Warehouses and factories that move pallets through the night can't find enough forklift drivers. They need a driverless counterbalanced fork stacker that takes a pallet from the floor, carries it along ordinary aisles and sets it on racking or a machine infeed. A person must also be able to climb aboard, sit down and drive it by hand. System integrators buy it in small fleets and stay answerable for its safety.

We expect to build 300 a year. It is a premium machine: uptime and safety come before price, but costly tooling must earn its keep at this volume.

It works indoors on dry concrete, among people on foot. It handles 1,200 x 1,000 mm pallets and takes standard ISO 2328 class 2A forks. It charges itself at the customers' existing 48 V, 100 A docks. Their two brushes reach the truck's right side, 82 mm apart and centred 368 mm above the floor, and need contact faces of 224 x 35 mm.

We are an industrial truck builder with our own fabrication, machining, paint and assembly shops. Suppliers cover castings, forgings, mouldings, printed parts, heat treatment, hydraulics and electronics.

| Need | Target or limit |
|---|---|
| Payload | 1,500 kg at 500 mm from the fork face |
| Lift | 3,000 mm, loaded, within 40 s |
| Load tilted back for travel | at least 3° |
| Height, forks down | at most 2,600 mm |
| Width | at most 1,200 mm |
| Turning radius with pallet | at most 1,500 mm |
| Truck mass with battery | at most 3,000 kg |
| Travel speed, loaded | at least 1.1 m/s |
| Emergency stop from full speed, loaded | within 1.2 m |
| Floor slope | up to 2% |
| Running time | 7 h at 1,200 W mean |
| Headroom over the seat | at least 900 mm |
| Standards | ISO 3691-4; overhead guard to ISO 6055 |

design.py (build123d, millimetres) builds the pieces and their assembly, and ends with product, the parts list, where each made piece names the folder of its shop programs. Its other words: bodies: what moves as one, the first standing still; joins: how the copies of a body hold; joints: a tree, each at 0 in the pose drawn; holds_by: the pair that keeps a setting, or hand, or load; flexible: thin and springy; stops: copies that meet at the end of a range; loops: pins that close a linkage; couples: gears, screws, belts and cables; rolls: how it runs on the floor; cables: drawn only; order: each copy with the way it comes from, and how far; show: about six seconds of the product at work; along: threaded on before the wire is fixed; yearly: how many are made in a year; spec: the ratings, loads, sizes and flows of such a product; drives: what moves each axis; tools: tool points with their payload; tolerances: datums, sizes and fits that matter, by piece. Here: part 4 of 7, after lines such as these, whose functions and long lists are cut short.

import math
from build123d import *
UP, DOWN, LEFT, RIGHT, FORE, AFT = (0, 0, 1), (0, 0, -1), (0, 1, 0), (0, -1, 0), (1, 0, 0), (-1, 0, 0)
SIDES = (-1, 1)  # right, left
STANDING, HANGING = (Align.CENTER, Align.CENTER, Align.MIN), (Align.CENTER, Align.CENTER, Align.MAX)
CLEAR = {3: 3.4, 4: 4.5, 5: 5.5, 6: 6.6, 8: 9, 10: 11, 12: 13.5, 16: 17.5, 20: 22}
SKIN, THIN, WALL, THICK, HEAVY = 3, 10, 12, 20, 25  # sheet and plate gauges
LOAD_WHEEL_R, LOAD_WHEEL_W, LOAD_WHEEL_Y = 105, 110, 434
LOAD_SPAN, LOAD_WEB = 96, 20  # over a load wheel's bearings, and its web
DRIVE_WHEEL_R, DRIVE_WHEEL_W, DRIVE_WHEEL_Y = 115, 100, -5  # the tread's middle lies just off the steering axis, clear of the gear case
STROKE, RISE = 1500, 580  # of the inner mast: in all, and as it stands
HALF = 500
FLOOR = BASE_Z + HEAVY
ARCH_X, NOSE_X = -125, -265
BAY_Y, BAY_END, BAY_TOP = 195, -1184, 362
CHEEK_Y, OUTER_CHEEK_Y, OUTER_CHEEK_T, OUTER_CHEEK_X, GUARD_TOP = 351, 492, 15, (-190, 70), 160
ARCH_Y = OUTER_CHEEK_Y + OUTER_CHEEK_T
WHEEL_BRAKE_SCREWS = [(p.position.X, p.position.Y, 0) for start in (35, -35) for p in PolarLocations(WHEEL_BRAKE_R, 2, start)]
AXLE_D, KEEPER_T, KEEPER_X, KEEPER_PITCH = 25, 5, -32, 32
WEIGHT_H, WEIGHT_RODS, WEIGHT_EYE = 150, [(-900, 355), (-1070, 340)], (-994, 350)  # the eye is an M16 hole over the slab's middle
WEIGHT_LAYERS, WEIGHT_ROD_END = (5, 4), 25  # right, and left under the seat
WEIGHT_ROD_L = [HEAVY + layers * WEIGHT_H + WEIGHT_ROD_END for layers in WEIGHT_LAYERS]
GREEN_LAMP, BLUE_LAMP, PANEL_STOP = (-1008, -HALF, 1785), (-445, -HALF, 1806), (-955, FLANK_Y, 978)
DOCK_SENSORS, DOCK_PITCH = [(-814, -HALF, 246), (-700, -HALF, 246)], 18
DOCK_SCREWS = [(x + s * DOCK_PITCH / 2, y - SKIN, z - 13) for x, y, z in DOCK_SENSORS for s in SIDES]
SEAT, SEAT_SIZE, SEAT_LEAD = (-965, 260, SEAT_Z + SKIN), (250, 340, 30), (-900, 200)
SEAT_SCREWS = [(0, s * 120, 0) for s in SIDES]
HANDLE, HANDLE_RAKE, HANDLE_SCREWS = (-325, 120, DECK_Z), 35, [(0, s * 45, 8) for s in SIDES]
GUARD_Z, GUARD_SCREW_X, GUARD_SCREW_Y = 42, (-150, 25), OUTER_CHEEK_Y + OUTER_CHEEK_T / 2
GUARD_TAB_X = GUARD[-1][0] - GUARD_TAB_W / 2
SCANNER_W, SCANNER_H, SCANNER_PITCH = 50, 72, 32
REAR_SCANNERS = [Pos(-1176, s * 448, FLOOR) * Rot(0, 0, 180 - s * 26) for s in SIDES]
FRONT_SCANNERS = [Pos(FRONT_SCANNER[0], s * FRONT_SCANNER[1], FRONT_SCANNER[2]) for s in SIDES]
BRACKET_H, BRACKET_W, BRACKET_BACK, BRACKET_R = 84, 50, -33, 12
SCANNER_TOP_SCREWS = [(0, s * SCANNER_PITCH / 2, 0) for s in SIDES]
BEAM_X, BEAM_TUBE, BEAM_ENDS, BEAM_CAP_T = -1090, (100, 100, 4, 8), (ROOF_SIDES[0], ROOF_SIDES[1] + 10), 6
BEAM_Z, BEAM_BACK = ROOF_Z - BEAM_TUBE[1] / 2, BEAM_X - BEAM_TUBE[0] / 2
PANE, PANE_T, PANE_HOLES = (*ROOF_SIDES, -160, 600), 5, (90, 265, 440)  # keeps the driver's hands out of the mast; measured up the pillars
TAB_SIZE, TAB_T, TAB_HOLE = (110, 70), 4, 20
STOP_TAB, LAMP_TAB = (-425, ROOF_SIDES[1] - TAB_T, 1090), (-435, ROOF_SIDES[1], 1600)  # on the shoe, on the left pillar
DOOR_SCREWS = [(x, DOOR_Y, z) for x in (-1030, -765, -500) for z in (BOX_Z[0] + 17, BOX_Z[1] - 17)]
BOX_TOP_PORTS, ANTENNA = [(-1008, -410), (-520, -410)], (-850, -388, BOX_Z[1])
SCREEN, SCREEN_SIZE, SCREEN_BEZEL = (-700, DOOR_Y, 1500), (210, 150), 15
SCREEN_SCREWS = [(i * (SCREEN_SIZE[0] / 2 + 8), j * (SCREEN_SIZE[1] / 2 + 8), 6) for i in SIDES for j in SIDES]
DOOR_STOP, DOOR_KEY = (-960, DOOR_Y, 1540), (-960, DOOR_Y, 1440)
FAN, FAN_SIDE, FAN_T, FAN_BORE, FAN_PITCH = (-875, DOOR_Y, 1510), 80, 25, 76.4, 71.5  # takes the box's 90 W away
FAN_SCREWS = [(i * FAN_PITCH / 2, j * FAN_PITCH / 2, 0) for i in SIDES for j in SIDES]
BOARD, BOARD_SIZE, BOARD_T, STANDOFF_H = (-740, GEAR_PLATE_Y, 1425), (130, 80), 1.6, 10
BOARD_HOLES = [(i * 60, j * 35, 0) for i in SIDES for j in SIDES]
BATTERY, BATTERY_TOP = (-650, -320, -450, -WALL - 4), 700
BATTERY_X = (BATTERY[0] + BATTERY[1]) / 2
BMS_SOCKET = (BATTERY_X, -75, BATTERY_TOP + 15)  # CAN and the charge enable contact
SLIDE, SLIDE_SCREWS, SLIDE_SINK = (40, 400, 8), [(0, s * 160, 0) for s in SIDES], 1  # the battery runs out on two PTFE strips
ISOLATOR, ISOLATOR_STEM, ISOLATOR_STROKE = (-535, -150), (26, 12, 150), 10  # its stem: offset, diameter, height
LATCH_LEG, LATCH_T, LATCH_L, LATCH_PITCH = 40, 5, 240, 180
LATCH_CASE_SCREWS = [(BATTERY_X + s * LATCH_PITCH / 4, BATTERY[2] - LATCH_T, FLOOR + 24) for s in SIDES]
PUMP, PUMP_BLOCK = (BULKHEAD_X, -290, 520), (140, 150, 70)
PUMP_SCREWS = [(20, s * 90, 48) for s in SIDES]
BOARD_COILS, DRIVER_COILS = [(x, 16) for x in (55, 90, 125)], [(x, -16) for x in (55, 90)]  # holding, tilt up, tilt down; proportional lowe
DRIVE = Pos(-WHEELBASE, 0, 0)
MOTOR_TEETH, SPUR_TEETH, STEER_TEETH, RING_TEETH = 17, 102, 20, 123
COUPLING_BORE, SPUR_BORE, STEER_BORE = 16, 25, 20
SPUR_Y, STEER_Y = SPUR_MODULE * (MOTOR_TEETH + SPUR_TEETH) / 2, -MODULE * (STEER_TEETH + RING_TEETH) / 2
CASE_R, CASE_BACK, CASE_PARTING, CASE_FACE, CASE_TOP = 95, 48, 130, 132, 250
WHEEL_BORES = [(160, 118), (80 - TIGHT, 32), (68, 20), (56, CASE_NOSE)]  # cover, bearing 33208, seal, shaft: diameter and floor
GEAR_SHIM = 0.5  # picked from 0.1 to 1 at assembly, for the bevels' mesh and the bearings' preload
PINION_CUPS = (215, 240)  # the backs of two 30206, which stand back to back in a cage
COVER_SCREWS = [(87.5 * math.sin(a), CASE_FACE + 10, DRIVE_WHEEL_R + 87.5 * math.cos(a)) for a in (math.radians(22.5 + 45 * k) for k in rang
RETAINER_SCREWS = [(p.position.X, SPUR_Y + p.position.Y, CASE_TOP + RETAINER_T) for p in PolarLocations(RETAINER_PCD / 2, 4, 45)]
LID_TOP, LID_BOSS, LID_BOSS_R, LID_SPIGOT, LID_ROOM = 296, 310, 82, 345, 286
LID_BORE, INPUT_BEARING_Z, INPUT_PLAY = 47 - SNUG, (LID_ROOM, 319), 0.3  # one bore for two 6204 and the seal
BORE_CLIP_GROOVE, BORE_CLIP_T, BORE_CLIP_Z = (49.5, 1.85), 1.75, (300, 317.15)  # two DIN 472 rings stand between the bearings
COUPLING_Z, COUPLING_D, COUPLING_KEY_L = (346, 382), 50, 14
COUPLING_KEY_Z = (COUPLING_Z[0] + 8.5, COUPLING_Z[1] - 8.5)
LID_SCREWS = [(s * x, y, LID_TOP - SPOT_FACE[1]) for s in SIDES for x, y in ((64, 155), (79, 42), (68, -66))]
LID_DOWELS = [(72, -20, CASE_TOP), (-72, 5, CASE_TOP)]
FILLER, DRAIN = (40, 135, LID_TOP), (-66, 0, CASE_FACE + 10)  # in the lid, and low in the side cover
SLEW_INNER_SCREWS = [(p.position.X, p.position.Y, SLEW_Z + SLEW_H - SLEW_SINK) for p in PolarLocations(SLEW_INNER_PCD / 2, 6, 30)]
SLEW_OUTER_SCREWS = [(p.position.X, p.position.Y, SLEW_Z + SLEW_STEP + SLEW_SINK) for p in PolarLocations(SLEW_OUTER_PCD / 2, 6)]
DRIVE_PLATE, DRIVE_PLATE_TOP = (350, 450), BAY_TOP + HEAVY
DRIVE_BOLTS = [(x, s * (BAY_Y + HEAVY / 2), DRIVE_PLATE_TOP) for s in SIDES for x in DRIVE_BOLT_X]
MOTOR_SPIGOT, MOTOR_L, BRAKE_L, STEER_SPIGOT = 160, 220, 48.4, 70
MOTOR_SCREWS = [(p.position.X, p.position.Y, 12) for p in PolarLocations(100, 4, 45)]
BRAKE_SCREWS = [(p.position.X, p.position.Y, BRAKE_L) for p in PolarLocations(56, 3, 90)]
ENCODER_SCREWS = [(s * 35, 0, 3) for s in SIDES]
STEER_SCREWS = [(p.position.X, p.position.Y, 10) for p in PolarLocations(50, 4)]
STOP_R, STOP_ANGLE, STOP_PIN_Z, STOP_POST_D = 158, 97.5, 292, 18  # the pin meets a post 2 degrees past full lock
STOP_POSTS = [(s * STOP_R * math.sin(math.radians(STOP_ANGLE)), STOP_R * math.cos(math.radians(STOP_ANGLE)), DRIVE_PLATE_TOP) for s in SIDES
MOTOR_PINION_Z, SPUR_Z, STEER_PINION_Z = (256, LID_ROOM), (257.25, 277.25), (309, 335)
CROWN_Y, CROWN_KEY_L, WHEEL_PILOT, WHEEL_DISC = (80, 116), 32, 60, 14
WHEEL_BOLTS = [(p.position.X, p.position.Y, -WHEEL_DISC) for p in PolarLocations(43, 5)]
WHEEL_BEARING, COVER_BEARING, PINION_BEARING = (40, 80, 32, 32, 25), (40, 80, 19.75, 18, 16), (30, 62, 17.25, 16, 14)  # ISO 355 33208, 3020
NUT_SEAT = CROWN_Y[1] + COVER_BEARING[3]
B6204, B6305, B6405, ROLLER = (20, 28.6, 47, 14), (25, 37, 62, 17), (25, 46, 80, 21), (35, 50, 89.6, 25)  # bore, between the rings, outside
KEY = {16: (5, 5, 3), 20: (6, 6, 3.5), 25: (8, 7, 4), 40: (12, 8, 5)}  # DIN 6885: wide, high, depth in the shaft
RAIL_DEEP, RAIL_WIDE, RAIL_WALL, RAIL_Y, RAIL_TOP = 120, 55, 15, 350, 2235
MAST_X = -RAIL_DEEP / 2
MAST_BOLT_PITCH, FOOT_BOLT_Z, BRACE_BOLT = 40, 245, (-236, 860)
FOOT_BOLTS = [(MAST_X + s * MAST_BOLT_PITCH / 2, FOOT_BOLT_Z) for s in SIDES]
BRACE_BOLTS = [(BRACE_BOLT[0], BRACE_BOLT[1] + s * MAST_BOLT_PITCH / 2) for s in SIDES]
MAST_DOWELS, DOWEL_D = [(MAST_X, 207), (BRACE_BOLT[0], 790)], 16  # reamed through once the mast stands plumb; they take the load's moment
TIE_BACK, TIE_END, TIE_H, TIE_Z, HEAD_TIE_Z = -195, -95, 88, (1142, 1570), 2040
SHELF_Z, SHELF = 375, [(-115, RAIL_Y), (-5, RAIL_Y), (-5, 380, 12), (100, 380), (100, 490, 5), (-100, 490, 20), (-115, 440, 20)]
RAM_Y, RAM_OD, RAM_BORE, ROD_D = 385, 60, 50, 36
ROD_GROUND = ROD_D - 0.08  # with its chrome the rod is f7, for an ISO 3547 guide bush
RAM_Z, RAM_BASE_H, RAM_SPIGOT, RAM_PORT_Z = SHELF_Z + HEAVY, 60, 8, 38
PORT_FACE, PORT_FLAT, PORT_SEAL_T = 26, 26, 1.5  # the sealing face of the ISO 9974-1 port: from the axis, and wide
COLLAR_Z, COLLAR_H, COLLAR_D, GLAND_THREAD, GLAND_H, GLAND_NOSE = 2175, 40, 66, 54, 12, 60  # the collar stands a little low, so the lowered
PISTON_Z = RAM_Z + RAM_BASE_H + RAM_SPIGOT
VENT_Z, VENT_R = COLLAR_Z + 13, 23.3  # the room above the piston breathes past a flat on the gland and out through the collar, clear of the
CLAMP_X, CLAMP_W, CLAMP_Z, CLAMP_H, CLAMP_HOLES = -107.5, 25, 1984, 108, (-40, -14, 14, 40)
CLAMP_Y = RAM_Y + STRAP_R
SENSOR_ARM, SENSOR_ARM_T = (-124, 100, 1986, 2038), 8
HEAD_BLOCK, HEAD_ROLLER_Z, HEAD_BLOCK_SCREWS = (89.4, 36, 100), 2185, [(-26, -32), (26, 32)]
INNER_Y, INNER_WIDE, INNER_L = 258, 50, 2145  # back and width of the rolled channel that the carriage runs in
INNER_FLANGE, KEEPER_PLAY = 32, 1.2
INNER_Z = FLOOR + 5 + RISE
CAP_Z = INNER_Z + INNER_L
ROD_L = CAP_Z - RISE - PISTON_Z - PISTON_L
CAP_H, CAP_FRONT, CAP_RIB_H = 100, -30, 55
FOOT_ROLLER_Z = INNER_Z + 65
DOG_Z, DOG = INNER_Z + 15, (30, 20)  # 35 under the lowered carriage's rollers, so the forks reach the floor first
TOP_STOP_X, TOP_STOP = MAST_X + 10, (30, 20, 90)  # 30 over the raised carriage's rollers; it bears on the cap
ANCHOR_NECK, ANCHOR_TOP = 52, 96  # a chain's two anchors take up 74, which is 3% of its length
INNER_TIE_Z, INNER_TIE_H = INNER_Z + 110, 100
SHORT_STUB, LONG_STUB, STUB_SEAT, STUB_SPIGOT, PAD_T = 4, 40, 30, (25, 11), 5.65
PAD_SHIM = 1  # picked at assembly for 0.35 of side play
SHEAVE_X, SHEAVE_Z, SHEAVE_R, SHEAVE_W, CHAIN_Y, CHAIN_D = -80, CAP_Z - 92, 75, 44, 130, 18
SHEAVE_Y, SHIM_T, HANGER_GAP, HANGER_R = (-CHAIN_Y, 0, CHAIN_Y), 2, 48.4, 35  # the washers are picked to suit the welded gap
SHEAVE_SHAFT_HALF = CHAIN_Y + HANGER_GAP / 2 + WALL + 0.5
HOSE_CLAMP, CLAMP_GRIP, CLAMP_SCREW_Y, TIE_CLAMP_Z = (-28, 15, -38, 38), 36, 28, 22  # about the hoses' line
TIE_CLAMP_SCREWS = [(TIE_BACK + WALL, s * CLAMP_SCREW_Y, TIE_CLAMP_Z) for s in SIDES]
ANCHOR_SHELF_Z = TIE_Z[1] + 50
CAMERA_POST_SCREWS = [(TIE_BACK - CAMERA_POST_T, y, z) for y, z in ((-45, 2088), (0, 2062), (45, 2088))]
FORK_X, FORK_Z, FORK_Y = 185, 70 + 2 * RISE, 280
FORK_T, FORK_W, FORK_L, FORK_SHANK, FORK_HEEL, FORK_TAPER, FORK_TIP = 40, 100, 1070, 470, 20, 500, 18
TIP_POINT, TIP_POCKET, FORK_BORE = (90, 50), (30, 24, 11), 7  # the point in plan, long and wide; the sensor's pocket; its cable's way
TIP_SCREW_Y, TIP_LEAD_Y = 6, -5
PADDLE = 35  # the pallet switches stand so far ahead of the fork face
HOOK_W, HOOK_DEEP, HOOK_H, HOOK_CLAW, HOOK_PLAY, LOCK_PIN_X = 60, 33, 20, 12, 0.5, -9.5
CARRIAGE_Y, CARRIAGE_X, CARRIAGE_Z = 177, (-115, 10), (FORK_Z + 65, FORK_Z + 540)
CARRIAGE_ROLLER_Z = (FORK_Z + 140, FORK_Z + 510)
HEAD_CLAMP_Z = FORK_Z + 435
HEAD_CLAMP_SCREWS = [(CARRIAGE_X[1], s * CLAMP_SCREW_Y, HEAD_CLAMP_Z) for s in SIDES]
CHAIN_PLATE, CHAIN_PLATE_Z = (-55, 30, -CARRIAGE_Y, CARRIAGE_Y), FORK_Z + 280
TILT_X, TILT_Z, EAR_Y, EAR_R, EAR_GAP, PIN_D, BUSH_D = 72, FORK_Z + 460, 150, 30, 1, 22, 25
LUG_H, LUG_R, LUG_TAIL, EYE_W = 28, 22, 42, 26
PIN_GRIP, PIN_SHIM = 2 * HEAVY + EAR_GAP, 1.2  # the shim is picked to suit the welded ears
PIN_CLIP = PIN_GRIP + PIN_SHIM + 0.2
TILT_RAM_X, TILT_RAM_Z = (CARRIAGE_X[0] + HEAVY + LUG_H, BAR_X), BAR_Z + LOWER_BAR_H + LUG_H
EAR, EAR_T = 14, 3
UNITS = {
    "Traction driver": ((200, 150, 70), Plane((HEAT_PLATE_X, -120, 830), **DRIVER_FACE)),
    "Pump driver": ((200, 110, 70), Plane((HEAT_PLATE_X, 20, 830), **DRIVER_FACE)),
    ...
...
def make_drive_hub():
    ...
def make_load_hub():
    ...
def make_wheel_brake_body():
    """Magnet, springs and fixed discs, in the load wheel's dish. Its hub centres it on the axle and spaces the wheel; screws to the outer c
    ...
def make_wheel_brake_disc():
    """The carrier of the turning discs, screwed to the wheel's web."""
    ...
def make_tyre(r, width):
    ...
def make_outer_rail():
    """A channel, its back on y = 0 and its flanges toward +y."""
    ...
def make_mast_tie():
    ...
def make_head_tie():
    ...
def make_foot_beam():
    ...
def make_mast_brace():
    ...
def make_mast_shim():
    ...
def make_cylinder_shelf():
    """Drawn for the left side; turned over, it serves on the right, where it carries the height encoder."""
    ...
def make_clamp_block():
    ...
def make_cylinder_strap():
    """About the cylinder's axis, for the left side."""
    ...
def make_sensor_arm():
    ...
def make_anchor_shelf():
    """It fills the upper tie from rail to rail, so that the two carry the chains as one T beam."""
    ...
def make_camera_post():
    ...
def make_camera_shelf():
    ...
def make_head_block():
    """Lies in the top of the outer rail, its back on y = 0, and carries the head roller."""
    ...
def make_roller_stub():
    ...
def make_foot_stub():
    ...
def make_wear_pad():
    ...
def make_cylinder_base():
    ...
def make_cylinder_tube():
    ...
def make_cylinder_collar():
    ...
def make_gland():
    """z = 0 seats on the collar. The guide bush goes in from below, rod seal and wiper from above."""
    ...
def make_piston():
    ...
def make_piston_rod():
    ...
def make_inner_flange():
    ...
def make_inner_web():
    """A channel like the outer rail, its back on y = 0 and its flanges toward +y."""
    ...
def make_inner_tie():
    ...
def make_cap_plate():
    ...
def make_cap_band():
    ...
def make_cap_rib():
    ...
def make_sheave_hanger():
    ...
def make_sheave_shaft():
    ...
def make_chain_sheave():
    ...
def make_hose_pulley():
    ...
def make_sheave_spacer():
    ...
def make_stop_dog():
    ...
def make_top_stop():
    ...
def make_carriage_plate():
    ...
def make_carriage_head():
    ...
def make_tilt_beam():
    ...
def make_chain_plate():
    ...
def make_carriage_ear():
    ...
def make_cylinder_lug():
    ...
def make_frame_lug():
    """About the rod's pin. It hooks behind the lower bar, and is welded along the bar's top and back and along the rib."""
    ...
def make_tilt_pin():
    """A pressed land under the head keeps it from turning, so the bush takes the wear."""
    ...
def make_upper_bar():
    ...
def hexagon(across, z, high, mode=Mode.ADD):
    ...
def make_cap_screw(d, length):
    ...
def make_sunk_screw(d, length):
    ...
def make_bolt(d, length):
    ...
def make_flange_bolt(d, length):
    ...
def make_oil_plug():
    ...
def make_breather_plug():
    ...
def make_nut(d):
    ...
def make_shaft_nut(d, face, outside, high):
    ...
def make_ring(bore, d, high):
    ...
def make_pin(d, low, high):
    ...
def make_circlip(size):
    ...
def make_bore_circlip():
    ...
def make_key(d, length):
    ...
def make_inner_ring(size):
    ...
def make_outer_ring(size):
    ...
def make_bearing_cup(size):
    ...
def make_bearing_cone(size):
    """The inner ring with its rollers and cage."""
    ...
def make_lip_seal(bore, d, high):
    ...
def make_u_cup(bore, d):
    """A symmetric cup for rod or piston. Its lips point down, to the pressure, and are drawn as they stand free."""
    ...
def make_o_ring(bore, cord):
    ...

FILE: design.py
def make_standoff():
    with BuildPart() as post:
        hexagon(5.5, 0, STANDOFF_H)
        Cylinder(1.5, 5, align=HANGING)
        drill([Pos(0, 0, STANDOFF_H)], 3, 7)
    return post.part


# ======== Bought units
def make_unit(name, fins=0, studs=0, lenses=0, rows=1):
    """A case on two screw ears, with its cooling fins, terminal studs, keyed sockets or lenses."""
    length, wide, high = UNITS[name][0]
    with BuildPart() as unit:
        extrude(outline(box(-length / 2 - EAR, length / 2 + EAR, -wide / 2, wide / 2, 4)), EAR_T)
        extrude(outline(box(-length / 2, length / 2, -wide / 2, wide / 2, 5)), high)
        chamfer(unit.edges().group_by(Axis.Z)[-1], 1.5)
        drill([Pos(s * (length + EAR) / 2, 0, EAR_T) for s in SIDES], CLEAR[4], EAR_T)
        with Locations((0, 0, high)):
            if fins:
                with GridLocations(0, (wide - 10) / fins, 1, fins):
                    Box(length, (wide - 10) / fins / 2, 10, align=HANGING, mode=Mode.SUBTRACT)
            if studs:
                with GridLocations(length / studs, wide / 2, studs, rows):
                    Cylinder(8, 5, align=STANDING)
                    Cylinder(4, 14, align=STANDING)
            if lenses:
                with GridLocations(length / lenses, 0, lenses, 1):
                    Cylinder(11, 4, align=STANDING)
                    Cylinder(8, 4, align=STANDING, mode=Mode.SUBTRACT)
        if name in SOCKETS:
            with Locations(*[at for row in socket_rows(name) for at in row]):
                Box(*SOCKET, align=HANGING, mode=Mode.SUBTRACT)
                with Locations((0, SOCKET[1] / 2)):
                    Box(*SOCKET_KEY, SOCKET[2], align=HANGING, mode=Mode.SUBTRACT)
        if name in COVERED:
            (across, rise, wall), end = STUD_COVER, length / 2 - 6
            extrude(outline(folded([(end, high), (end, high + rise, 5), (-end, high + rise, 5), (-end, high)], wall), flank(across / 2)), across)
    return unit.part


def make_mast_camera():
    """Screwed end covers, and two windows in its back."""
    length, wide, high = UNITS["Mast camera"][0]
    seam = lambda grow: box(-wide / 2 - grow, wide / 2 + grow, EAR_T, high + grow)
    with BuildPart() as camera:
        add(make_unit("Mast camera", lenses=2))
        for s in SIDES:
            extrude(outline(seam(1), cross(s * (length / 2 - 8)), [seam(-1)]), 0.5, both=True, mode=Mode.SUBTRACT)
            extrude(outline(box(s * 40, s * 85, 20, high - 20, 5), flank(wide / 2)), 2, mode=Mode.SUBTRACT)
            with Locations(seat((s * length / 2, 0, high / 2), (s, 0, 0))), GridLocations(high - 24, wide - 24, 2, 2):
                Cylinder(3.5, 2, align=STANDING)
    return camera.part


def make_battery_isolator():
    offset, d, _ = ISOLATOR_STEM
    with BuildPart() as switch:
        add(make_unit("Battery isolator", studs=2))
        drill([Pos(0, offset, UNITS["Battery isolator"][0][2])], d + 0.1, 3 * d + ISOLATOR_STROKE)
    return switch.part


def make_isolator_stem():
    """It rises through the console cover: a blow on the knob opens the isolator, a pull shuts it. z = 0 is the knob's seat."""
    _, d, high = ISOLATOR_STEM
    with BuildPart() as stem:
        Cylinder(d / 2, high - UNITS["Battery isolator"][0][2] + 3 * d, align=HANGING)
        Cylinder(4, 10, align=STANDING)
    return stem.part


def make_isolator_knob():
    with BuildPart() as knob:
        revolve(outline([(4, 0), (11, 0), (11, 12), (25, 12), (25, 28, 10), (0, 28), (0, 12), (4, 12)], Plane.XZ), Axis.Z)
    return knob.part


def make_pane_bush():
    """It takes the screw's pull, and lets the pane grow with the heat."""
    with BuildPart() as bush:
        revolve(profile([(6.4, -PANE_T), (10, -PANE_T), (10, 0), (20, 0), (20, 1.6), (6.4, 1.6)]), Axis.Z)
    return bush.part


def make_battery_plug():
    high = UNITS["Battery plug"][0][2]
    with BuildPart() as plug:
        add(make_unit("Battery plug"))
        extrude(outline(folded([(26, high), (26, high + 32, 10), (-26, high + 32, 10), (-26, high)], 5), cross(-40)), 14)
    return plug.part


def make_flow_divider():
    with BuildPart() as block:
        add(make_unit("Flow divider"))
        with Locations((0, 0, UNITS["Flow divider"][0][2])):
            Cylinder(11, 40, align=STANDING)  # the pressure sensor that weighs the load
    return block.part


def make_load_height_sensor():
    """It looks forward, past the backrest, at the load's rear face."""
    with BuildPart() as sensor:
        add(make_unit("Load height sensor"))
        drill([seat((UNITS["Load height sensor"][0][0] / 2, 0, 16), FORE)], 14, 2)
    return sensor.part


def make_fan_frame():
    with BuildPart() as frame:
        with BuildSketch(level(0), level(FAN_T - 4)):
            RectangleRounded(FAN_SIDE, FAN_SIDE, 3.5)
        extrude(amount=4)
        Cylinder(FAN_SIDE / 2 - 0.2, FAN_T, align=STANDING)
        Cylinder(FAN_BORE / 2, FAN_T, align=STANDING, mode=Mode.SUBTRACT)
        Cylinder(17.5, 3, align=STANDING)
        with PolarLocations(28, 4):
            Box(22, 4, 3, align=STANDING)
        drill(seats(FAN_SCREWS, UP, FAN_T), 4.3, FAN_T)
    return frame.part


def make_fan_rotor():
    with BuildPart() as rotor:
        with Locations((0, 0, 14)):
            Cylinder(17.5, 21.2)
            with PolarLocations(25, 7):
                Box(22, 20, 1.2, rotation=(50, 0, 0))
    return rotor.part


def make_pallet_switch():
    with BuildPart() as switch:
        add(make_unit("Left pallet switch"))
        Cylinder(10, FORK_T + PADDLE - 3, align=STANDING)
        extrude(outline(box(-18, 18, -85, 14, 6), level(FORK_T + PADDLE - 3)), 3)  # a pallet that lies flat, ahead of the heel, holds it 15 in
    return switch.part


def make_spot_lamp():
    with BuildPart() as lamp:
        add(make_unit("Spot lamp"))
        Box(30, 16, 60, align=STANDING)
        with Locations(Pos(0, -6, 70) * Rot(-50, 0, 0)):  # aimed at the floor behind the truck
            Cylinder(24, 46)
            with Locations((0, 0, 23)):
                Cylinder(20, 4, mode=Mode.SUBTRACT)
    return lamp.part


def make_scanner():
    """It hangs from its top face at z = 0, optics down, and looks along +x."""
    half = SCANNER_W / 2
    with BuildPart() as scanner:
        extrude(outline(box(-half, half, -half, half, BRACKET_R)), -40)
        drill(seats(SCANNER_TOP_SCREWS, UP), 4, 8)
    return scanner.part


def make_scanner_window():
    with BuildPart() as optics:
        revolve(profile([(0, -SCANNER_H), (40, -SCANNER_H, 2), (47, -40), (0, -40)]), Axis.Z)
    return optics.part


def panel_device(head):
    """A lamp, button or switch on an M22 stem; z = 0 is the panel's face."""
    with BuildPart() as device:
        revolve(outline([(0, -38), (10, -38), (10, -16), (11, -16), (11, 0), *head], Plane.XZ), Axis.Z)
    return device.part


def make_lamp():
    return panel_device([(26, 0), (26, 8), (24, 8), (24, 34, 23), (0, 34)])


def make_stop_button():
    return panel_device([(15, 0), (15, 11), (10, 11), (10, 20), (20, 20), (20, 36, 9), (0, 36)])


def make_sounder():
    return panel_device([(16, 0), (16, 12, 3), (6, 12), (6, 8), (0, 8)])


def make_antenna():
    with BuildPart() as antenna:
        revolve(outline([(0, -16), (11, -16), (11, 0), (30, 0), (27, 36, 12), (0, 36)], Plane.XZ), Axis.Z)
    return antenna.part


def make_key_switch():
    with BuildPart() as switch:
        add(panel_device([(15, 0), (15, 12, 2), (0, 12)]))
        extrude(outline(box(-11, 11, 8, 38, 6), flank(1.5)), 3)
    return switch.part


def make_dock_sensor():
    with BuildPart() as sensor:
        extrude(outline(box(-17, 17, -24, 24, 4)), SKIN)
        extrude(outline(box(-14, 14, -5, 22, 3)), 14)
        drill([Pos(s * DOCK_PITCH / 2, -13, SKIN) for s in SIDES], CLEAR[4], SKIN)
    return sensor.part


def make_screen():
    u, v = SCREEN_SIZE[0] / 2, SCREEN_SIZE[1] / 2
    with BuildPart() as screen:
        extrude(outline(box(-u, u, -v, v, 3)), -32)
        extrude(outline(box(-u - SCREEN_BEZEL, u + SCREEN_BEZEL, -v - SCREEN_BEZEL, v + SCREEN_BEZEL, 6)), 6)
        extrude(outline(box(-u, u, -v, v, 2), level(6)), -1.5, mode=Mode.SUBTRACT)
        drill(seats(SCREEN_SCREWS, UP), CLEAR[4], 6)
    return screen.part


def make_battery():
    x0, x1, y0, y1 = BATTERY
    with BuildPart() as battery:
        extrude(outline(box(*BATTERY, 6), level(FLOOR + SLIDE[2])), BATTERY_TOP - FLOOR - SLIDE[2] + 40)
        grip = [(BATTERY_X - 70, y0), (BATTERY_X - 70, y0 - 36, 14), (BATTERY_X + 70, y0 - 36, 14), (BATTERY_X + 70, y0)]
        extrude(outline(folded(grip, 6), level(220)), 20)
        extrude(outline(box(x0 + 4, x1 - 4, y0 + 4, y1 - 4, 3), level(BATTERY_TOP)), 40, mode=Mode.SUBTRACT)
        drill(seats([(BATTERY_X + s * 90, y1, BATTERY_TOP + 20) for s in SIDES], LEFT), 24, y1 - y0)  # lifting eyes
        with Locations((BATTERY_X, -150, BATTERY_TOP)), GridLocations(0, 60, 1, 2):
            Cylinder(12, 20, align=STANDING)
        with Locations(BMS_SOCKET):
            Cylinder(10, BMS_SOCKET[2] - BATTERY_TOP, align=HANGING)
            Cylinder(6, SOCKET[2], align=HANGING, mode=Mode.SUBTRACT)
        drill(seats(LATCH_CASE_SCREWS, RIGHT, -LATCH_T), 8, 14)
    return battery.part


def make_power_pack():
    """Valve block, motor above, gear pump and tank below; x = 0 lies on the bulkhead."""
    deep, wide, high = PUMP_BLOCK
    axis, top = deep / 2, high / 2
    with BuildPart() as pack:
        extrude(outline(box(6, deep, -105, 105, 30), level(-top)), -330)
        fillet(pack.edges().group_by(Axis.Z)[0], 15)
        extrude(outline(box(0, deep, -wide / 2, wide / 2, 3)), top, both=True)
        extrude(outline(box(0, 20, -105, 105), level(-20)), 85)
        motor = [(0, 0), (110, 0), (110, 15), (125, 15), (125, 190), (128, 190), (128, 230, 8), (0, 230)]
        revolve(profile(motor, Plane.XZ.shift_origin((axis, 0, top))), Axis((axis, 0, 0), UP))
        with Locations((axis, 0, top + 230)), GridLocations(50, 0, 2, 1):
            Cylinder(5, 16, align=STANDING)
        with Locations(Plane((axis + 45, 80, -125), z_dir=(0, 3, 2))):
            Cylinder(15, 130, align=STANDING)  # filler and breather
        with Locations(*seats([(x, wide / 2, z) for x, z in BOARD_COILS + DRIVER_COILS], LEFT, -4)):
            Cylinder(14, 64, align=STANDING)
        drill(seats(PUMP_SCREWS, FORE), CLEAR[10], 20)
    return pack.part


def make_burst_valve():
    with BuildPart() as valve:
        Cylinder(8, 12, align=HANGING)
        hexagon(22, 0, 14)
        Cylinder(8, 30, align=STANDING)
        Hole(3)
    return valve.part


def make_cylinder_breather():
    with BuildPart() as plug:
        Cylinder(2.5, 4, align=HANGING)
        hexagon(8, 0, 5)
        Hole(1)
    return plug.part


def make_chain_anchor():
    """z = 0 is the top of the plate that holds it."""
    with BuildPart() as anchor:
        revolve(profile([(0, -60), (16, -60, 1), (16, ANCHOR_NECK), (0, ANCHOR_NECK)]), Axis.Z)
        extrude(outline([(-11, ANCHOR_NECK), (11, ANCHOR_NECK), (11, ANCHOR_TOP, 10), (-11, ANCHOR_TOP, 10)], flank(15)), 30)
        with Locations((0, 0, ANCHOR_TOP)), GridLocations(0, 6.7, 1, 3):  # for the three inner plates of an ISO 4347 BL634 chain
            Box(22, 3.5, 24, align=HANGING, mode=Mode.SUBTRACT)
        with Locations(seat((0, 0, ANCHOR_TOP - 11), LEFT)):
            Cylinder(7.94 / 2, 34)
    return anchor.part


def make_lock_pin():
    with BuildPart() as pin:
        revolve(profile([(0, -HOOK_H - 8), (10, -HOOK_H - 8, 1), (10, 2 - HOOK_H), (12, 2 - HOOK_H), (12, 0), (16, 0), (16, 8), (8, 8), (8, 14), (18, 14), (18, 26, 3), (0, 26)]), Axis.Z)
    return pin.part


def make_tip_sensor():
    with BuildPart() as sensor:
        extrude(outline(box(0, 22, -11, 11, 1)), 5, both=True)
        drill([seat((22, TIP_SCREW_Y, 0), FORE)], CLEAR[4], 22)
    return sensor.part


def make_seat_pad():
    with BuildPart() as pad:
        extrude(outline(box(-SEAT_SIZE[0] / 2, SEAT_SIZE[0] / 2, -SEAT_SIZE[1] / 2, SEAT_SIZE[1] / 2, 45)), SEAT_SIZE[2])
        fillet(pad.edges().group_by(Axis.Z)[-1], 18)
        drill(seats(SEAT_SCREWS, DOWN), 6, 12)
    return pad.part


def make_control_handle():
    column = Plane((0, 0, 45)).rotated((0, -HANDLE_RAKE, 0))
    head = Plane(column.offset(205).origin).rotated((0, -55, 0))
    with BuildPart() as handle:
        extrude(outline(box(-35, 35, -58, 58, 15)), 8)
        revolve(profile([(0, 8), (62, 8), (62, 60, 8), (0, 60)]), Axis.Z)
        with Locations(column):
            Cylinder(18, 200, align=STANDING)
        extrude(outline(box(-60, 70, -130, 130, 50), head, [box(-32, 42, s * 72 - 32, s * 72 + 32, 25) for s in SIDES]), 15, both=True)
        extrude(outline(box(-65, 75, -34, 34, 20), head), 36, both=True)
        drill(seats(HANDLE_SCREWS, UP), CLEAR[8], 8)
    return handle.part


def eye(x):
    with Locations(seat((x, 0, 0), LEFT)):
        Cylinder(LUG_R, EYE_W)
        Cylinder(PIN_D / 2 + 0.02, EYE_W, mode=Mode.SUBTRACT)


def make_tilt_barrel():
    with BuildPart() as barrel:
        revolve(outline([(24, 0), (24, 38, 4), (140, 38, 3), (140, 16.04), (96, 16.04), (96, 31.5), (38, 31.5), (38, 0)]), Axis.X)
        extrude(outline(box(0, 25, -LUG_R, LUG_R), flank(EYE_W / 2)), EYE_W)
        eye(0)
        with Locations((36, 0, 34), (100, 0, 34)):
            Cylinder(10, 14, align=STANDING)  # ports
    return barrel.part


def make_tilt_rod():
    length = TILT_RAM_X[1] - TILT_RAM_X[0]
    with BuildPart() as rod:
        revolve(outline([(50.5, 0), (50.5, 31.46), (72.5, 31.46), (72.5, 16), (length - 28, 16), (length - 24, 12), (length - 15, 12), (length - 15, 0)]), Axis.X)
        eye(length)
    return rod.part


# ======== Places
HUB = DRIVE * Plane((0, 0, DRIVE_WHEEL_R), x_dir=UP, z_dir=LEFT).location
PINION = DRIVE * Pos(0, SPUR_Y, 0)
MOTOR = DRIVE * Pos(0, 0, DRIVE_PLATE_TOP)
BRAKE = MOTOR * Pos(0, 0, MOTOR_L)
STEER_MOTOR = MOTOR * Pos(0, STEER_Y, 0)
STEER_SHAFT = DRIVE * Pos(0, STEER_Y, 0) * Rot(0, 0, 180 / STEER_TEETH)
OVER = Rot(180, 0, 0)
WHEEL_BEARINGS = [HUB * Pos(0, 0, WHEEL_BORES[1][1]), HUB * Pos(0, 0, CROWN_Y[1] + COVER_BEARING[2]) * OVER]
PINION_BEARINGS = [PINION * Pos(0, 0, PINION_CUPS[0]) * OVER, PINION * Pos(0, 0, PINION_CUPS[1])]
INPUT = DRIVE * Rot(0, 0, 90)
OIL_PORTS = [DRIVE * Pos(FILLER), HUB * Pos(DRAIN)]
LOAD_WHEELS = [seat((0, s * LOAD_WHEEL_Y, LOAD_WHEEL_R), (0, s, 0)) for s in SIDES]
LOAD_BEARINGS = [at * turn * Pos(0, 0, LOAD_SPAN / 2 - B6405[3]) for at in LOAD_WHEELS for turn in (OVER, Location())]
KEEPERS = [seat((0, s * ARCH_Y, LOAD_WHEEL_R), (0, s, 0)) for s in SIDES]
WEIGHT_FEET = [Pos(x, s * y, FLOOR) for s in SIDES for x, y in WEIGHT_RODS]
WEIGHT_NUTS = [Pos(x, s * y, FLOOR + layers * WEIGHT_H) for s, layers in zip(SIDES, WEIGHT_LAYERS) for x, y in WEIGHT_RODS]
RAILS = [Pos(MAST_X, s * RAIL_Y, 0) * Rot(0, 0, 90 + 90 * s) for s in SIDES]
RAMS = [Pos(MAST_X, s * RAM_Y, 0) for s in SIDES]
RAM_PORTS = [at * seat((-PORT_FACE, 0, RAM_Z + RAM_PORT_Z), AFT) for at in RAMS]
GLANDS = [at * Pos(0, 0, COLLAR_Z + COLLAR_H) for at in RAMS]
HEAD_STUBS = [seat((MAST_X, s * (RAIL_Y - RAIL_WALL - HEAD_BLOCK[1]), HEAD_ROLLER_Z), (0, -s, 0)) for s in SIDES]
CARRIAGE_STUBS = [seat((MAST_X, s * (CARRIAGE_Y + HEAVY), z), (0, s, 0)) for s in SIDES for z in CARRIAGE_ROLLER_Z]
FOOT_STUBS = [seat((MAST_X, s * INNER_Y, FOOT_ROLLER_Z), (0, s, 0)) for s in SIDES]
DOGS = [seat((MAST_X, s * (INNER_Y - RAIL_WALL), DOG_Z), (0, -s, 0)) for s in SIDES]
ROLLERS = [at * Pos(0, 0, SHORT_STUB) for at in HEAD_STUBS + CARRIAGE_STUBS] + [at * Pos(0, 0, LONG_STUB) for at in FOOT_STUBS]
SHEAVES = [seat((SHEAVE_X, y, SHEAVE_Z), LEFT) for y in SHEAVE_Y]
SHEAVE_FACES = [at * turn * Pos(0, 0, SHEAVE_W / 2) for at in SHEAVES for turn in (OVER, Location())]
ANCHORS = [Pos(SHEAVE_X + way * SHEAVE_R, s * CHAIN_Y, z + HEAVY) for way, z in ((-1, ANCHOR_SHELF_Z), (1, CHAIN_PLATE_Z)) for s in SIDES]
TILT_PINS = [seat((TILT_X, s * EAR_Y, TILT_Z), (0, s, 0)) for s in SIDES] + [seat((x, -PIN_GRIP / 2, TILT_RAM_Z), LEFT) for x in TILT_RAM_X]
FORKS = [Pos(FORK_X, s * FORK_Y, FORK_Z) for s in SIDES]
TIPS = [at * Pos(FORK_L - TIP_POCKET[0], 0, -FORK_TIP / 2) for at in FORKS]
SCANNERS = [at * Pos(0, 0, BRACKET_H - SKIN) for at in REAR_SCANNERS] + FRONT_SCANNERS
TABS = seats([STOP_TAB, LAMP_TAB], LEFT)
STOPS = [seat(PANEL_STOP, RIGHT), TABS[0] * Pos(0, 0, TAB_T), seat(DOOR_STOP, LEFT)]
BEAM_CAPS = [seat((BEAM_X, y, BEAM_Z), (0, s, 0)) for s, y in zip(SIDES, BEAM_ENDS)]
BLUE_LAMPS = [seat(BLUE_LAMP, RIGHT), TABS[1] * Pos(0, 0, TAB_T)]
PANEL_NUTS = seats([GREEN_LAMP, BLUE_LAMP, PANEL_STOP], LEFT, SKIN) + [at * OVER for at in TABS] + seats([DOOR_STOP, DOOR_KEY], RIGHT, SKIN) + [seat(ANTENNA, DOWN, SKIN)]
CLINCH_NUTS = seats(DOCK_SCREWS, LEFT, 2 * SKIN) + seats(DOOR_SCREWS, RIGHT, 2 * SKIN) + seats(SCREEN_SCREWS, DOWN, 6 + SKIN, seat(SCREEN, LEFT))
HOSE_CLAMPS = [Pos(SHEAVE_X - SHEAVE_R, 0, z + TIE_CLAMP_Z) for z in TIE_Z] + [Pos(SHEAVE_X + SHEAVE_R, 0, HEAD_CLAMP_Z)]
CLAMP_SCREWS = [at for z in TIE_Z for at in seats(TIE_CLAMP_SCREWS, FORE, CLAMP_GRIP, Pos(0, 0, z))] + seats(HEAD_CLAMP_SCREWS, AFT, CLAMP_GRIP)
BOARD_POSTS = seats(BOARD_HOLES, UP, on=seat(BOARD, LEFT))


def either_side(z):
    """For a flat piece drawn for the left side: turned over, it lies on the right."""
    return [Pos(0, 0, z) * OVER, Pos(0, 0, z)]


def on_shaft(d):
    """The floor of the keyseat in a shaft along z."""
    return seat((d / 2 - KEY[d][2], 0, 0), FORE)


def raised(places, z):
    return [at * Pos(0, 0, z) for at in places]


def port_middles(plane, ports):
    return [plane.location * Pos((u0 + u1) / 2, (v0 + v1) / 2) for u0, u1, v0, v1 in ports]


def copies(piece, places):
    return [at * piece for at in places]


if __name__ == "__main__":
    assembly = Compound(children=[
        Location() * make_base_plate(),  # Base plate-1
        Location() * make_front_bulkhead(),  # Front bulkhead-1
        Location() * make_rear_bulkhead(),  # Rear bulkhead-1
        Location() * make_centre_wall(),  # Centre wall-1
        Location() * make_right_frame(),  # Right frame-1
        Location() * make_left_frame(),  # Left frame-1
        Location() * make_cowl(),  # Cowl-1
        Location() * make_deck_rail(),  # Deck rail-1
        Location() * make_step(),  # Step-1
        Location() * make_skirt(),  # Skirt-1
        Location() * make_hood_post(),  # Hood post-1
        *copies(make_bay_wall(), [Pos(0, s * (BAY_Y + HEAVY / 2), 0) for s in SIDES]),  # Bay wall
        *copies(make_mast_cheek(), [Pos(0, s * (CHEEK_Y + HEAVY / 2), 0) for s in SIDES]),  # Mast cheek
        *copies(make_outer_cheek(), [Pos(0, s * GUARD_SCREW_Y, 0) for s in SIDES]),  # Outer cheek
        *copies(make_arch_plate(), [Pos(ARCH_X - THICK / 2, s * LOAD_WHEEL_Y, FLOOR) for s in SIDES]),  # Arch plate
        *copies(make_guard_post(), [Pos(GUARD_TAB_X, s * (HALF - WALL / 2), FLOOR) for s in SIDES]),  # Guard post
        *copies(make_battery_guide(), [Pos(x, -250, FLOOR) for x in (BATTERY[0] - 8, BATTERY[1] + 8)]),  # Battery guide
        Location() * make_step_mat(),  # Step mat-1
        *copies(make_counterweight(), [either_side(FLOOR + (k + 0.5) * WEIGHT_H)[side] for side, layers in enumerate(WEIGHT_LAYERS) for k in range(layers)]),  # Counterweight
        Location() * make_trim_weight(),  # Trim weight-1
        *copies(make_pin(20, -WEIGHT_ROD_L[0], 0), raised(WEIGHT_NUTS[:2], WEIGHT_ROD_END)),  # Weight rod
        *copies(make_pin(20, -WEIGHT_ROD_L[1], 0), raised(WEIGHT_NUTS[2:], WEIGHT_ROD_END)),  # Short weight rod
        *copies(make_ring(21, 37, 3), WEIGHT_NUTS),  # Weight washer
        *copies(make_nut(20), raised(WEIGHT_NUTS, 3)),  # Weight nut
        *copies(make_load_hub(), LOAD_WHEELS),  # Load hub
        *copies(make_tyre(LOAD_WHEEL_R, LOAD_WHEEL_W), LOAD_WHEELS),  # Load tyre
        *copies(make_inner_ring(B6405), LOAD_BEARINGS),  # Load bearing inner
        *copies(make_outer_ring(B6405), LOAD_BEARINGS),  # Load bearing outer
        *copies(make_wheel_spacer(), raised(LOAD_BEARINGS[::2], B6405[3])),  # Wheel spacer
        *copies(make_bearing_spacer(), raised(LOAD_WHEELS, B6405[3] - LOAD_SPAN / 2)),  # Bearing spacer
        *copies(make_load_axle(), [seat((0, s * CHEEK_Y, LOAD_WHEEL_R), (0, s, 0)) for s in SIDES]),  # Load axle
        *copies(make_axle_keeper(), KEEPERS),  # Axle keeper
        *copies(make_bolt(8, 16), [at * Pos(KEEPER_X, s * KEEPER_PITCH / 2, KEEPER_T) for at in KEEPERS for s in SIDES]),  # Keeper bolt
        *copies(make_wheel_brake_body(), LOAD_WHEELS),  # Wheel brake body
        *copies(make_wheel_brake_disc(), LOAD_WHEELS),  # Wheel brake disc
        *copies(make_cap_screw(6, 25), [p for at in KEEPERS for p in seats(WHEEL_BRAKE_SCREWS, UP, on=at)]),  # Wheel brake screw
        *copies(make_cap_screw(6, 30), [p for at in LOAD_WHEELS for p in seats(WHEEL_BRAKE_SCREWS, DOWN, LOAD_WEB / 2, at)]),  # Disc screw
        DRIVE * make_drive_plate(),  # Drive plate-1
        *copies(make_flange_bolt(12, 40), seats(DRIVE_BOLTS, UP, on=DRIVE)),  # Drive bolt
        DRIVE * make_slewing_outer(),  # Slewing outer-1
        DRIVE * make_slewing_inner(),  # Slewing inner-1
        *copies(make_cap_screw(10, 35), seats(SLEW_OUTER_SCREWS, DOWN, on=DRIVE)),  # Slewing screw

        *copies(make_cap_screw(10, 55), seats(SLEW_INNER_SCREWS, UP, on=DRIVE)),  # Ring screw
        DRIVE * Pos(0, 0, LID_BOSS) * Rot(0, 0, -90) * make_steering_gear(),  # Steering gear-1
        DRIVE * make_gear_lid(),  # Gear lid-1
        DRIVE * make_gear_case(),  # Gear case-1
        HUB * make_side_cover(),  # Side cover-1
        *copies(make_cap_screw(8, 55), seats(LID_SCREWS, UP, on=DRIVE)),  # Lid screw
        *copies(make_pin(8.01, 0, 16), seats(LID_DOWELS, UP, -7.5, DRIVE)),  # Lid dowel
        *copies(make_ring(12.2, 15.5, 1.5), OIL_PORTS),  # Plug ring
        OIL_PORTS[0] * Pos(0, 0, 1.5) * make_breather_plug(),  # Breather plug-1
        OIL_PORTS[1] * Pos(0, 0, 1.5) * make_oil_plug(),  # Oil plug-1
        PINION_BEARINGS[0] * Pos(0, 0, PINION_BEARING[2]) * make_ring(30.1, 42, GEAR_SHIM),  # Pinion shim-1
        WHEEL_BEARINGS[1] * Pos(0, 0, -GEAR_SHIM) * make_ring(63.1, 79.8, GEAR_SHIM),  # Cover shim-1
        HUB * Pos(0, 0, CROWN_Y[0] - GEAR_SHIM) * make_ring(40.1, 50, GEAR_SHIM),  # Crown shim-1
        DRIVE * Pos(0, STOP_R, STOP_PIN_Z) * make_pin(12.015, 0, 40),  # Steering stop pin-1
        *copies(make_steering_stop_post(), seats(STOP_POSTS, DOWN, on=DRIVE)),  # Steering stop post
        MOTOR * Pos(0, STOP_R, 0) * make_pin(12, -53, 12),  # Zero switch-1
        MOTOR * Pos(0, STOP_R, 0) * make_nut(12),  # Switch nut-1
        *copies(make_cap_screw(6, 20), seats(COVER_SCREWS, LEFT, on=DRIVE)),  # Cover screw
        HUB * Pos(0, 0, CASE_FACE - 6) * make_o_ring(155, 3),  # Cover O-ring-1
        HUB * Pos(0, 0, WHEEL_BORES[2][1]) * make_lip_seal(50, WHEEL_BORES[2][0] + 0.1, 8),  # Wheel shaft seal-1
        WHEEL_BEARINGS[0] * make_bearing_cup(WHEEL_BEARING),  # Wheel bearing cup-1
        WHEEL_BEARINGS[0] * make_bearing_cone(WHEEL_BEARING),  # Wheel bearing cone-1
        WHEEL_BEARINGS[1] * make_bearing_cup(COVER_BEARING),  # Cover bearing cup-1
        WHEEL_BEARINGS[1] * make_bearing_cone(COVER_BEARING),  # Cover bearing cone-1
        *copies(make_bearing_cup(PINION_BEARING), PINION_BEARINGS),  # Pinion bearing cup
        *copies(make_bearing_cone(PINION_BEARING), PINION_BEARINGS),  # Pinion bearing cone
        PINION * Pos(0, 0, CASE_TOP) * make_bearing_retainer(),  # Bearing retainer-1
        *copies(make_sunk_screw(5, 16), seats(RETAINER_SCREWS, UP, on=DRIVE)),  # Retainer screw
        HUB * make_wheel_shaft(),  # Wheel shaft-1
        HUB * Pos(0, 0, WHEEL_BORES[1][1] + WHEEL_BEARING[2]) * make_crown_spacer(),  # Crown spacer-1
        PINION * Plane((0, 0, DRIVE_WHEEL_R), x_dir=UP, z_dir=RIGHT).location * make_crown_wheel(),  # Crown wheel-1
        PINION * Pos(0, 0, DRIVE_WHEEL_R) * OVER * make_bevel_pinion(),  # Bevel pinion-1
        *copies(make_key(40, 32), [HUB * Pos(0, 0, sum(CROWN_Y) / 2) * Rot(0, 0, a) * on_shaft(40) for a in (0, 180)]),  # Crown key
        HUB * Pos(0, 0, NUT_SEAT) * make_shaft_nut(35, 44, 52, 8),  # Shaft nut-1
        HUB * make_drive_hub(),  # Drive hub-1
        HUB * Pos(0, 0, DRIVE_WHEEL_Y) * make_tyre(DRIVE_WHEEL_R, DRIVE_WHEEL_W),  # Drive tyre-1
        *copies(make_bolt(10, 25), seats(WHEEL_BOLTS, DOWN, on=HUB)),  # Wheel bolt
        PINION * Pos(0, 0, SPUR_Z[0]) * make_spur_gear(),  # Spur gear-1
        *copies(make_key(25, 18), [PINION * Pos(0, 0, sum(SPUR_Z) / 2) * Rot(0, 0, a) * on_shaft(25) for a in (0, 180)]),  # Spur key
        PINION * Pos(0, 0, SPUR_Z[1]) * make_shaft_nut(20, 28, 32, 6),  # Pinion nut-1
        MOTOR * make_traction_stator(),  # Traction stator-1
        MOTOR * make_traction_rotor(),  # Traction rotor-1
        *copies(make_cap_screw(8, 25), seats(MOTOR_SCREWS, UP, on=MOTOR)),  # Motor screw
        *copies(make_inner_ring(B6204), [INPUT * Pos(0, 0, z) for z in INPUT_BEARING_Z]),  # Motor bearing inner
        *copies(make_outer_ring(B6204), [INPUT * Pos(0, 0, z) for z in INPUT_BEARING_Z]),  # Motor bearing outer
        INPUT * Pos(0, 0, MOTOR_PINION_Z[0]) * make_motor_pinion(),  # Motor pinion-1
        INPUT * Pos(0, 0, LID_SPIGOT - 1) * OVER * make_lip_seal(20, 47.1, 7),  # Input seal-1
        DRIVE * Pos(0, 0, COUPLING_Z[0]) * make_motor_coupling(),  # Motor coupling-1
        *copies(make_key(COUPLING_BORE, COUPLING_KEY_L), [at * Pos(0, 0, z) * on_shaft(COUPLING_BORE) for at, z in zip((INPUT, DRIVE), COUPLING_KEY_Z)]),  # Motor key
        INPUT * Pos(0, 0, INPUT_BEARING_Z[1] + B6204[3] + INPUT_PLAY) * make_circlip(20),  # Motor circlip-1
        *copies(make_bore_circlip(), [INPUT * Pos(0, 0, z) for z in (BORE_CLIP_Z[0], INPUT_BEARING_Z[1] - BORE_CLIP_T)]),  # Bore circlip
        BRAKE * make_brake_body(),  # Brake body-1
        BRAKE * make_brake_disc(),  # Brake disc-1
        BRAKE * Pos(0, 0, 11) * on_shaft(20) * make_key(20, 20),  # Brake key-1
        *copies(make_cap_screw(6, 60), seats(BRAKE_SCREWS, UP, on=BRAKE)),  # Brake screw
        BRAKE * Pos(0, 0, BRAKE_L) * make_traction_encoder(),  # Traction encoder-1
        *copies(make_cap_screw(4, 8), seats(ENCODER_SCREWS, UP, BRAKE_L, BRAKE)),  # Encoder screw
        STEER_MOTOR * make_steering_motor(),  # Steering motor-1
        STEER_SHAFT * Pos(0, 0, DRIVE_PLATE_TOP) * make_steering_output(),  # Steering output-1
        *copies(make_cap_screw(6, 20), seats(STEER_SCREWS, UP, on=STEER_MOTOR)),  # Steering motor screw
        STEER_SHAFT * Pos(0, 0, STEER_PINION_Z[0]) * make_steering_pinion(),  # Steering pinion-1
        STEER_SHAFT * Pos(0, 0, sum(STEER_PINION_Z) / 2) * on_shaft(20) * make_key(20, 20),  # Steering key-1
        STEER_SHAFT * Pos(0, 0, STEER_PINION_Z[0]) * OVER * make_circlip(20),  # Steering circlip-1
        *copies(make_outer_rail(), RAILS),  # Outer rail
        *copies(make_mast_tie(), [Pos(0, 0, z) for z in TIE_Z]),  # Mast tie
        Pos(0, 0, HEAD_TIE_Z) * make_head_tie(),  # Head tie-1
        Location() * make_foot_beam(),  # Foot beam-1
        Location() * make_anchor_shelf(),  # Anchor shelf-1
        *copies(make_mast_brace(), [Pos(0, s * (RAIL_Y - HEAVY / 2), 0) for s in SIDES]),  # Mast brace
        *copies(make_cylinder_shelf(), either_side(SHELF_Z + HEAVY / 2)),  # Cylinder shelf
        *copies(make_clamp_block(), [seat((CLAMP_X, s * RAIL_Y, CLAMP_Z), (0, s, 0)) for s in SIDES]),  # Clamp block
        *copies(make_mast_shim(), [seat((x, s * RAIL_Y, z), (0, s, 0)) * Rot(0, 0, a) for s in SIDES for x, z, a in ((MAST_X, FOOT_BOLT_Z, 0), (*BRACE_BOLT, 90))]),  # Mast shim
        *copies(make_flange_bolt(12, 40), [seat((x, s * (CHEEK_Y + HEAVY), z), (0, s, 0)) for s in SIDES for x, z in FOOT_BOLTS]),  # Mast foot bolt
        *copies(make_flange_bolt(16, 50), [seat((x, s * (CHEEK_Y + HEAVY), z), (0, s, 0)) for s in SIDES for x, z in BRACE_BOLTS]),  # Brace bolt
        *copies(make_pin(DOWEL_D + 0.015, -40, 0), [seat((x, s * (CHEEK_Y + HEAVY), z), (0, s, 0)) for s in SIDES for x, z in MAST_DOWELS]),  # Mast dowel
        *copies(make_head_block(), [at * Pos(0, RAIL_WALL, HEAD_ROLLER_Z) for at in RAILS]),  # Head block
        *copies(make_sunk_screw(10, 30), [at * seat((x, 0, HEAD_ROLLER_Z + z), RIGHT) for at in RAILS for x, z in HEAD_BLOCK_SCREWS]),  # Head block screw
        *copies(make_roller_stub(), HEAD_STUBS + CARRIAGE_STUBS),  # Roller stub
        *copies(make_foot_stub(), FOOT_STUBS),  # Foot stub
        *copies(make_inner_ring(ROLLER), ROLLERS),  # Roller inner
        *copies(make_outer_ring(ROLLER), ROLLERS),  # Roller outer
        *copies(make_circlip(35), raised(ROLLERS, ROLLER[3])),  # Roller circlip
        *copies(make_ring(17, 24, PAD_SHIM), raised(ROLLERS, STUB_SEAT)),  # Pad shim
        *copies(make_wear_pad(), raised(ROLLERS, STUB_SEAT + PAD_SHIM)),  # Wear pad
        *copies(make_cylinder_base(), raised(RAMS, RAM_Z)),  # Cylinder base
        *copies(make_cylinder_tube(), raised(RAMS, RAM_Z + RAM_BASE_H)),  # Cylinder tube
        *copies(make_cylinder_collar(), raised(RAMS, COLLAR_Z)),  # Cylinder collar
        *copies(make_gland(), GLANDS),  # Gland
        *copies(make_ring(ROD_D + 0.06, 40.07, 30), raised(GLANDS, 1 - GLAND_NOSE)),  # Rod guide
        *copies(make_u_cup(ROD_D, 46), raised(GLANDS, GLAND_H - 14)),  # Rod seal
        *copies(make_ring(ROD_GROUND, 46.1, 7), raised(GLANDS, GLAND_H - 7)),  # Rod wiper
        *copies(make_piston(), raised(RAMS, PISTON_Z + RISE)),  # Piston
        *copies(make_u_cup(40, RAM_BORE), raised(RAMS, PISTON_Z + RISE + 9)),  # Piston seal
        *copies(make_piston_rod(), raised(RAMS, CAP_Z - ROD_L)),  # Piston rod
        *copies(make_flange_bolt(16, 50), raised(RAMS, CAP_Z + HEAVY)),  # Rod bolt
        *copies(make_flange_bolt(12, 40), [at * OVER for at in raised(RAMS, SHELF_Z)]),  # Cylinder foot bolt
        *copies(make_ring(16.7, 24, PORT_SEAL_T), RAM_PORTS),  # Port seal
        *copies(make_burst_valve(), raised(RAM_PORTS, PORT_SEAL_T)),  # Burst valve
        *copies(make_cylinder_breather(), [at * seat((-COLLAR_D / 2, 0, VENT_Z), AFT) for at in RAMS]),  # Cylinder breather
        *copies(make_cylinder_strap(), [at * turn for at, turn in zip(RAMS, either_side(CLAMP_Z + sum(CLAMP_HOLES[:2]) / 2))]),  # Cylinder strap
        *copies(make_bolt(8, 16), [seat((CLAMP_X, s * (CLAMP_Y + SKIN), CLAMP_Z + v), (0, s, 0)) for s in SIDES for v in CLAMP_HOLES[:2]]),  # Strap bolt
        Location() * make_sensor_arm(),  # Sensor arm-1
        *copies(make_bolt(8, 20), seats([(CLAMP_X, -CLAMP_Y, CLAMP_Z + v) for v in CLAMP_HOLES[2:]], RIGHT, SENSOR_ARM_T)),  # Arm bolt
        Location() * make_camera_post(),  # Camera post-1
        Location() * make_camera_shelf(),  # Camera shelf-1
        *copies(make_bolt(8, 16), seats(CAMERA_POST_SCREWS, AFT)),  # Post bolt
        *copies(make_chain_anchor(), ANCHORS),  # Chain anchor
        *copies(make_nut(16), [at * Pos(0, 0, -HEAVY) * OVER * Rot(0, 0, 30) for at in ANCHORS]),  # Anchor nut
        *copies(make_nut(16), [at * Rot(0, 0, 30) for at in ANCHORS]),  # Anchor lock nut
        *copies(make_inner_flange(), [Pos(x, s * (INNER_Y + INNER_FLANGE / 2), INNER_Z) for s in SIDES for x in (RAIL_WALL / 2 - RAIL_DEEP, KEEPER_PLAY - RAIL_WALL / 2)]),  # Inner flange
        *copies(make_inner_web(), [Pos(MAST_X, s * INNER_Y, 0) * Rot(0, 0, 90 + 90 * s) for s in SIDES]),  # Inner web
        Pos(-RAIL_DEEP - WALL / 2, 0, INNER_TIE_Z) * make_inner_tie(),  # Inner tie-1
        Location() * make_cap_plate(),  # Cap plate-1
        Location() * make_cap_band(),  # Cap band-1
        Pos(CAP_FRONT - THIN / 2, 0, CAP_Z + HEAVY) * make_cap_rib(),  # Cap rib-1
        *copies(make_sheave_hanger(), [Pos(SHEAVE_X, y + s * (HANGER_GAP + WALL) / 2, SHEAVE_Z) * Rot(0, 90, 0) for y in SHEAVE_Y for s in SIDES]),  # Sheave hanger
        SHEAVES[1] * make_sheave_shaft(),  # Sheave shaft-1
        *copies(make_circlip(25), [SHEAVES[1] * turn * Pos(0, 0, SHEAVE_SHAFT_HALF) for turn in (OVER, Location())]),  # Sheave circlip
        *copies(make_chain_sheave(), SHEAVES[::2]),  # Chain sheave
        SHEAVES[1] * make_hose_pulley(),  # Hose pulley-1
        *copies(make_inner_ring(B6305), raised(SHEAVE_FACES, -B6305[3])),  # Sheave bearing inner
        *copies(make_outer_ring(B6305), raised(SHEAVE_FACES, -B6305[3])),  # Sheave bearing outer
        *copies(make_sheave_spacer(), raised(SHEAVES, B6305[3] - SHEAVE_W / 2)),  # Sheave spacer
        *copies(make_ring(25.1, 35, SHIM_T), SHEAVE_FACES),  # Sheave shim
        *copies(make_carriage_plate(), [Pos(0, s * (CARRIAGE_Y + HEAVY / 2), 0) for s in SIDES]),  # Carriage plate
        Location() * make_carriage_head(),  # Carriage head-1
        Location() * make_chain_plate(),  # Chain plate-1
        Pos(CARRIAGE_X[0] + HEAVY / 2, 0, TILT_RAM_Z) * make_tilt_beam(),  # Tilt beam-1
        *copies(make_carriage_ear(), [Pos(TILT_X, s * (EAR_Y + HEAVY / 2), TILT_Z) for s in SIDES]),  # Carriage ear
        *copies(make_top_stop(), [Pos(TOP_STOP_X, s * (INNER_Y - RAIL_WALL - TOP_STOP[1] / 2), CAP_Z) for s in SIDES]),  # Top stop
        *copies(make_stop_dog(), DOGS),  # Stop dog
        *copies(make_cap_screw(10, 35), raised(DOGS, DOG[1])),  # Dog screw
        *copies(make_cylinder_lug(), [Pos(TILT_RAM_X[0], s * (PIN_GRIP - WALL) / 2, TILT_RAM_Z) for s in SIDES]),  # Cylinder lug
        *copies(make_frame_lug(), [Pos(TILT_RAM_X[1], s * (PIN_GRIP - WALL) / 2, TILT_RAM_Z) for s in SIDES]),  # Frame lug
        Pos(TILT_RAM_X[0], 0, TILT_RAM_Z) * make_tilt_barrel(),  # Tilt barrel-1
        Pos(TILT_RAM_X[0], 0, TILT_RAM_Z) * make_tilt_rod(),  # Tilt rod-1
        *copies(make_tilt_pin(), TILT_PINS),  # Tilt pin
        *copies(make_ring(PIN_D + 0.1, 30, PIN_SHIM), raised(TILT_PINS, PIN_GRIP)),  # Pin shim
        *copies(make_circlip(22), raised(TILT_PINS, PIN_CLIP)),  # Pin circlip
        Location() * make_upper_bar(),  # Upper bar-1
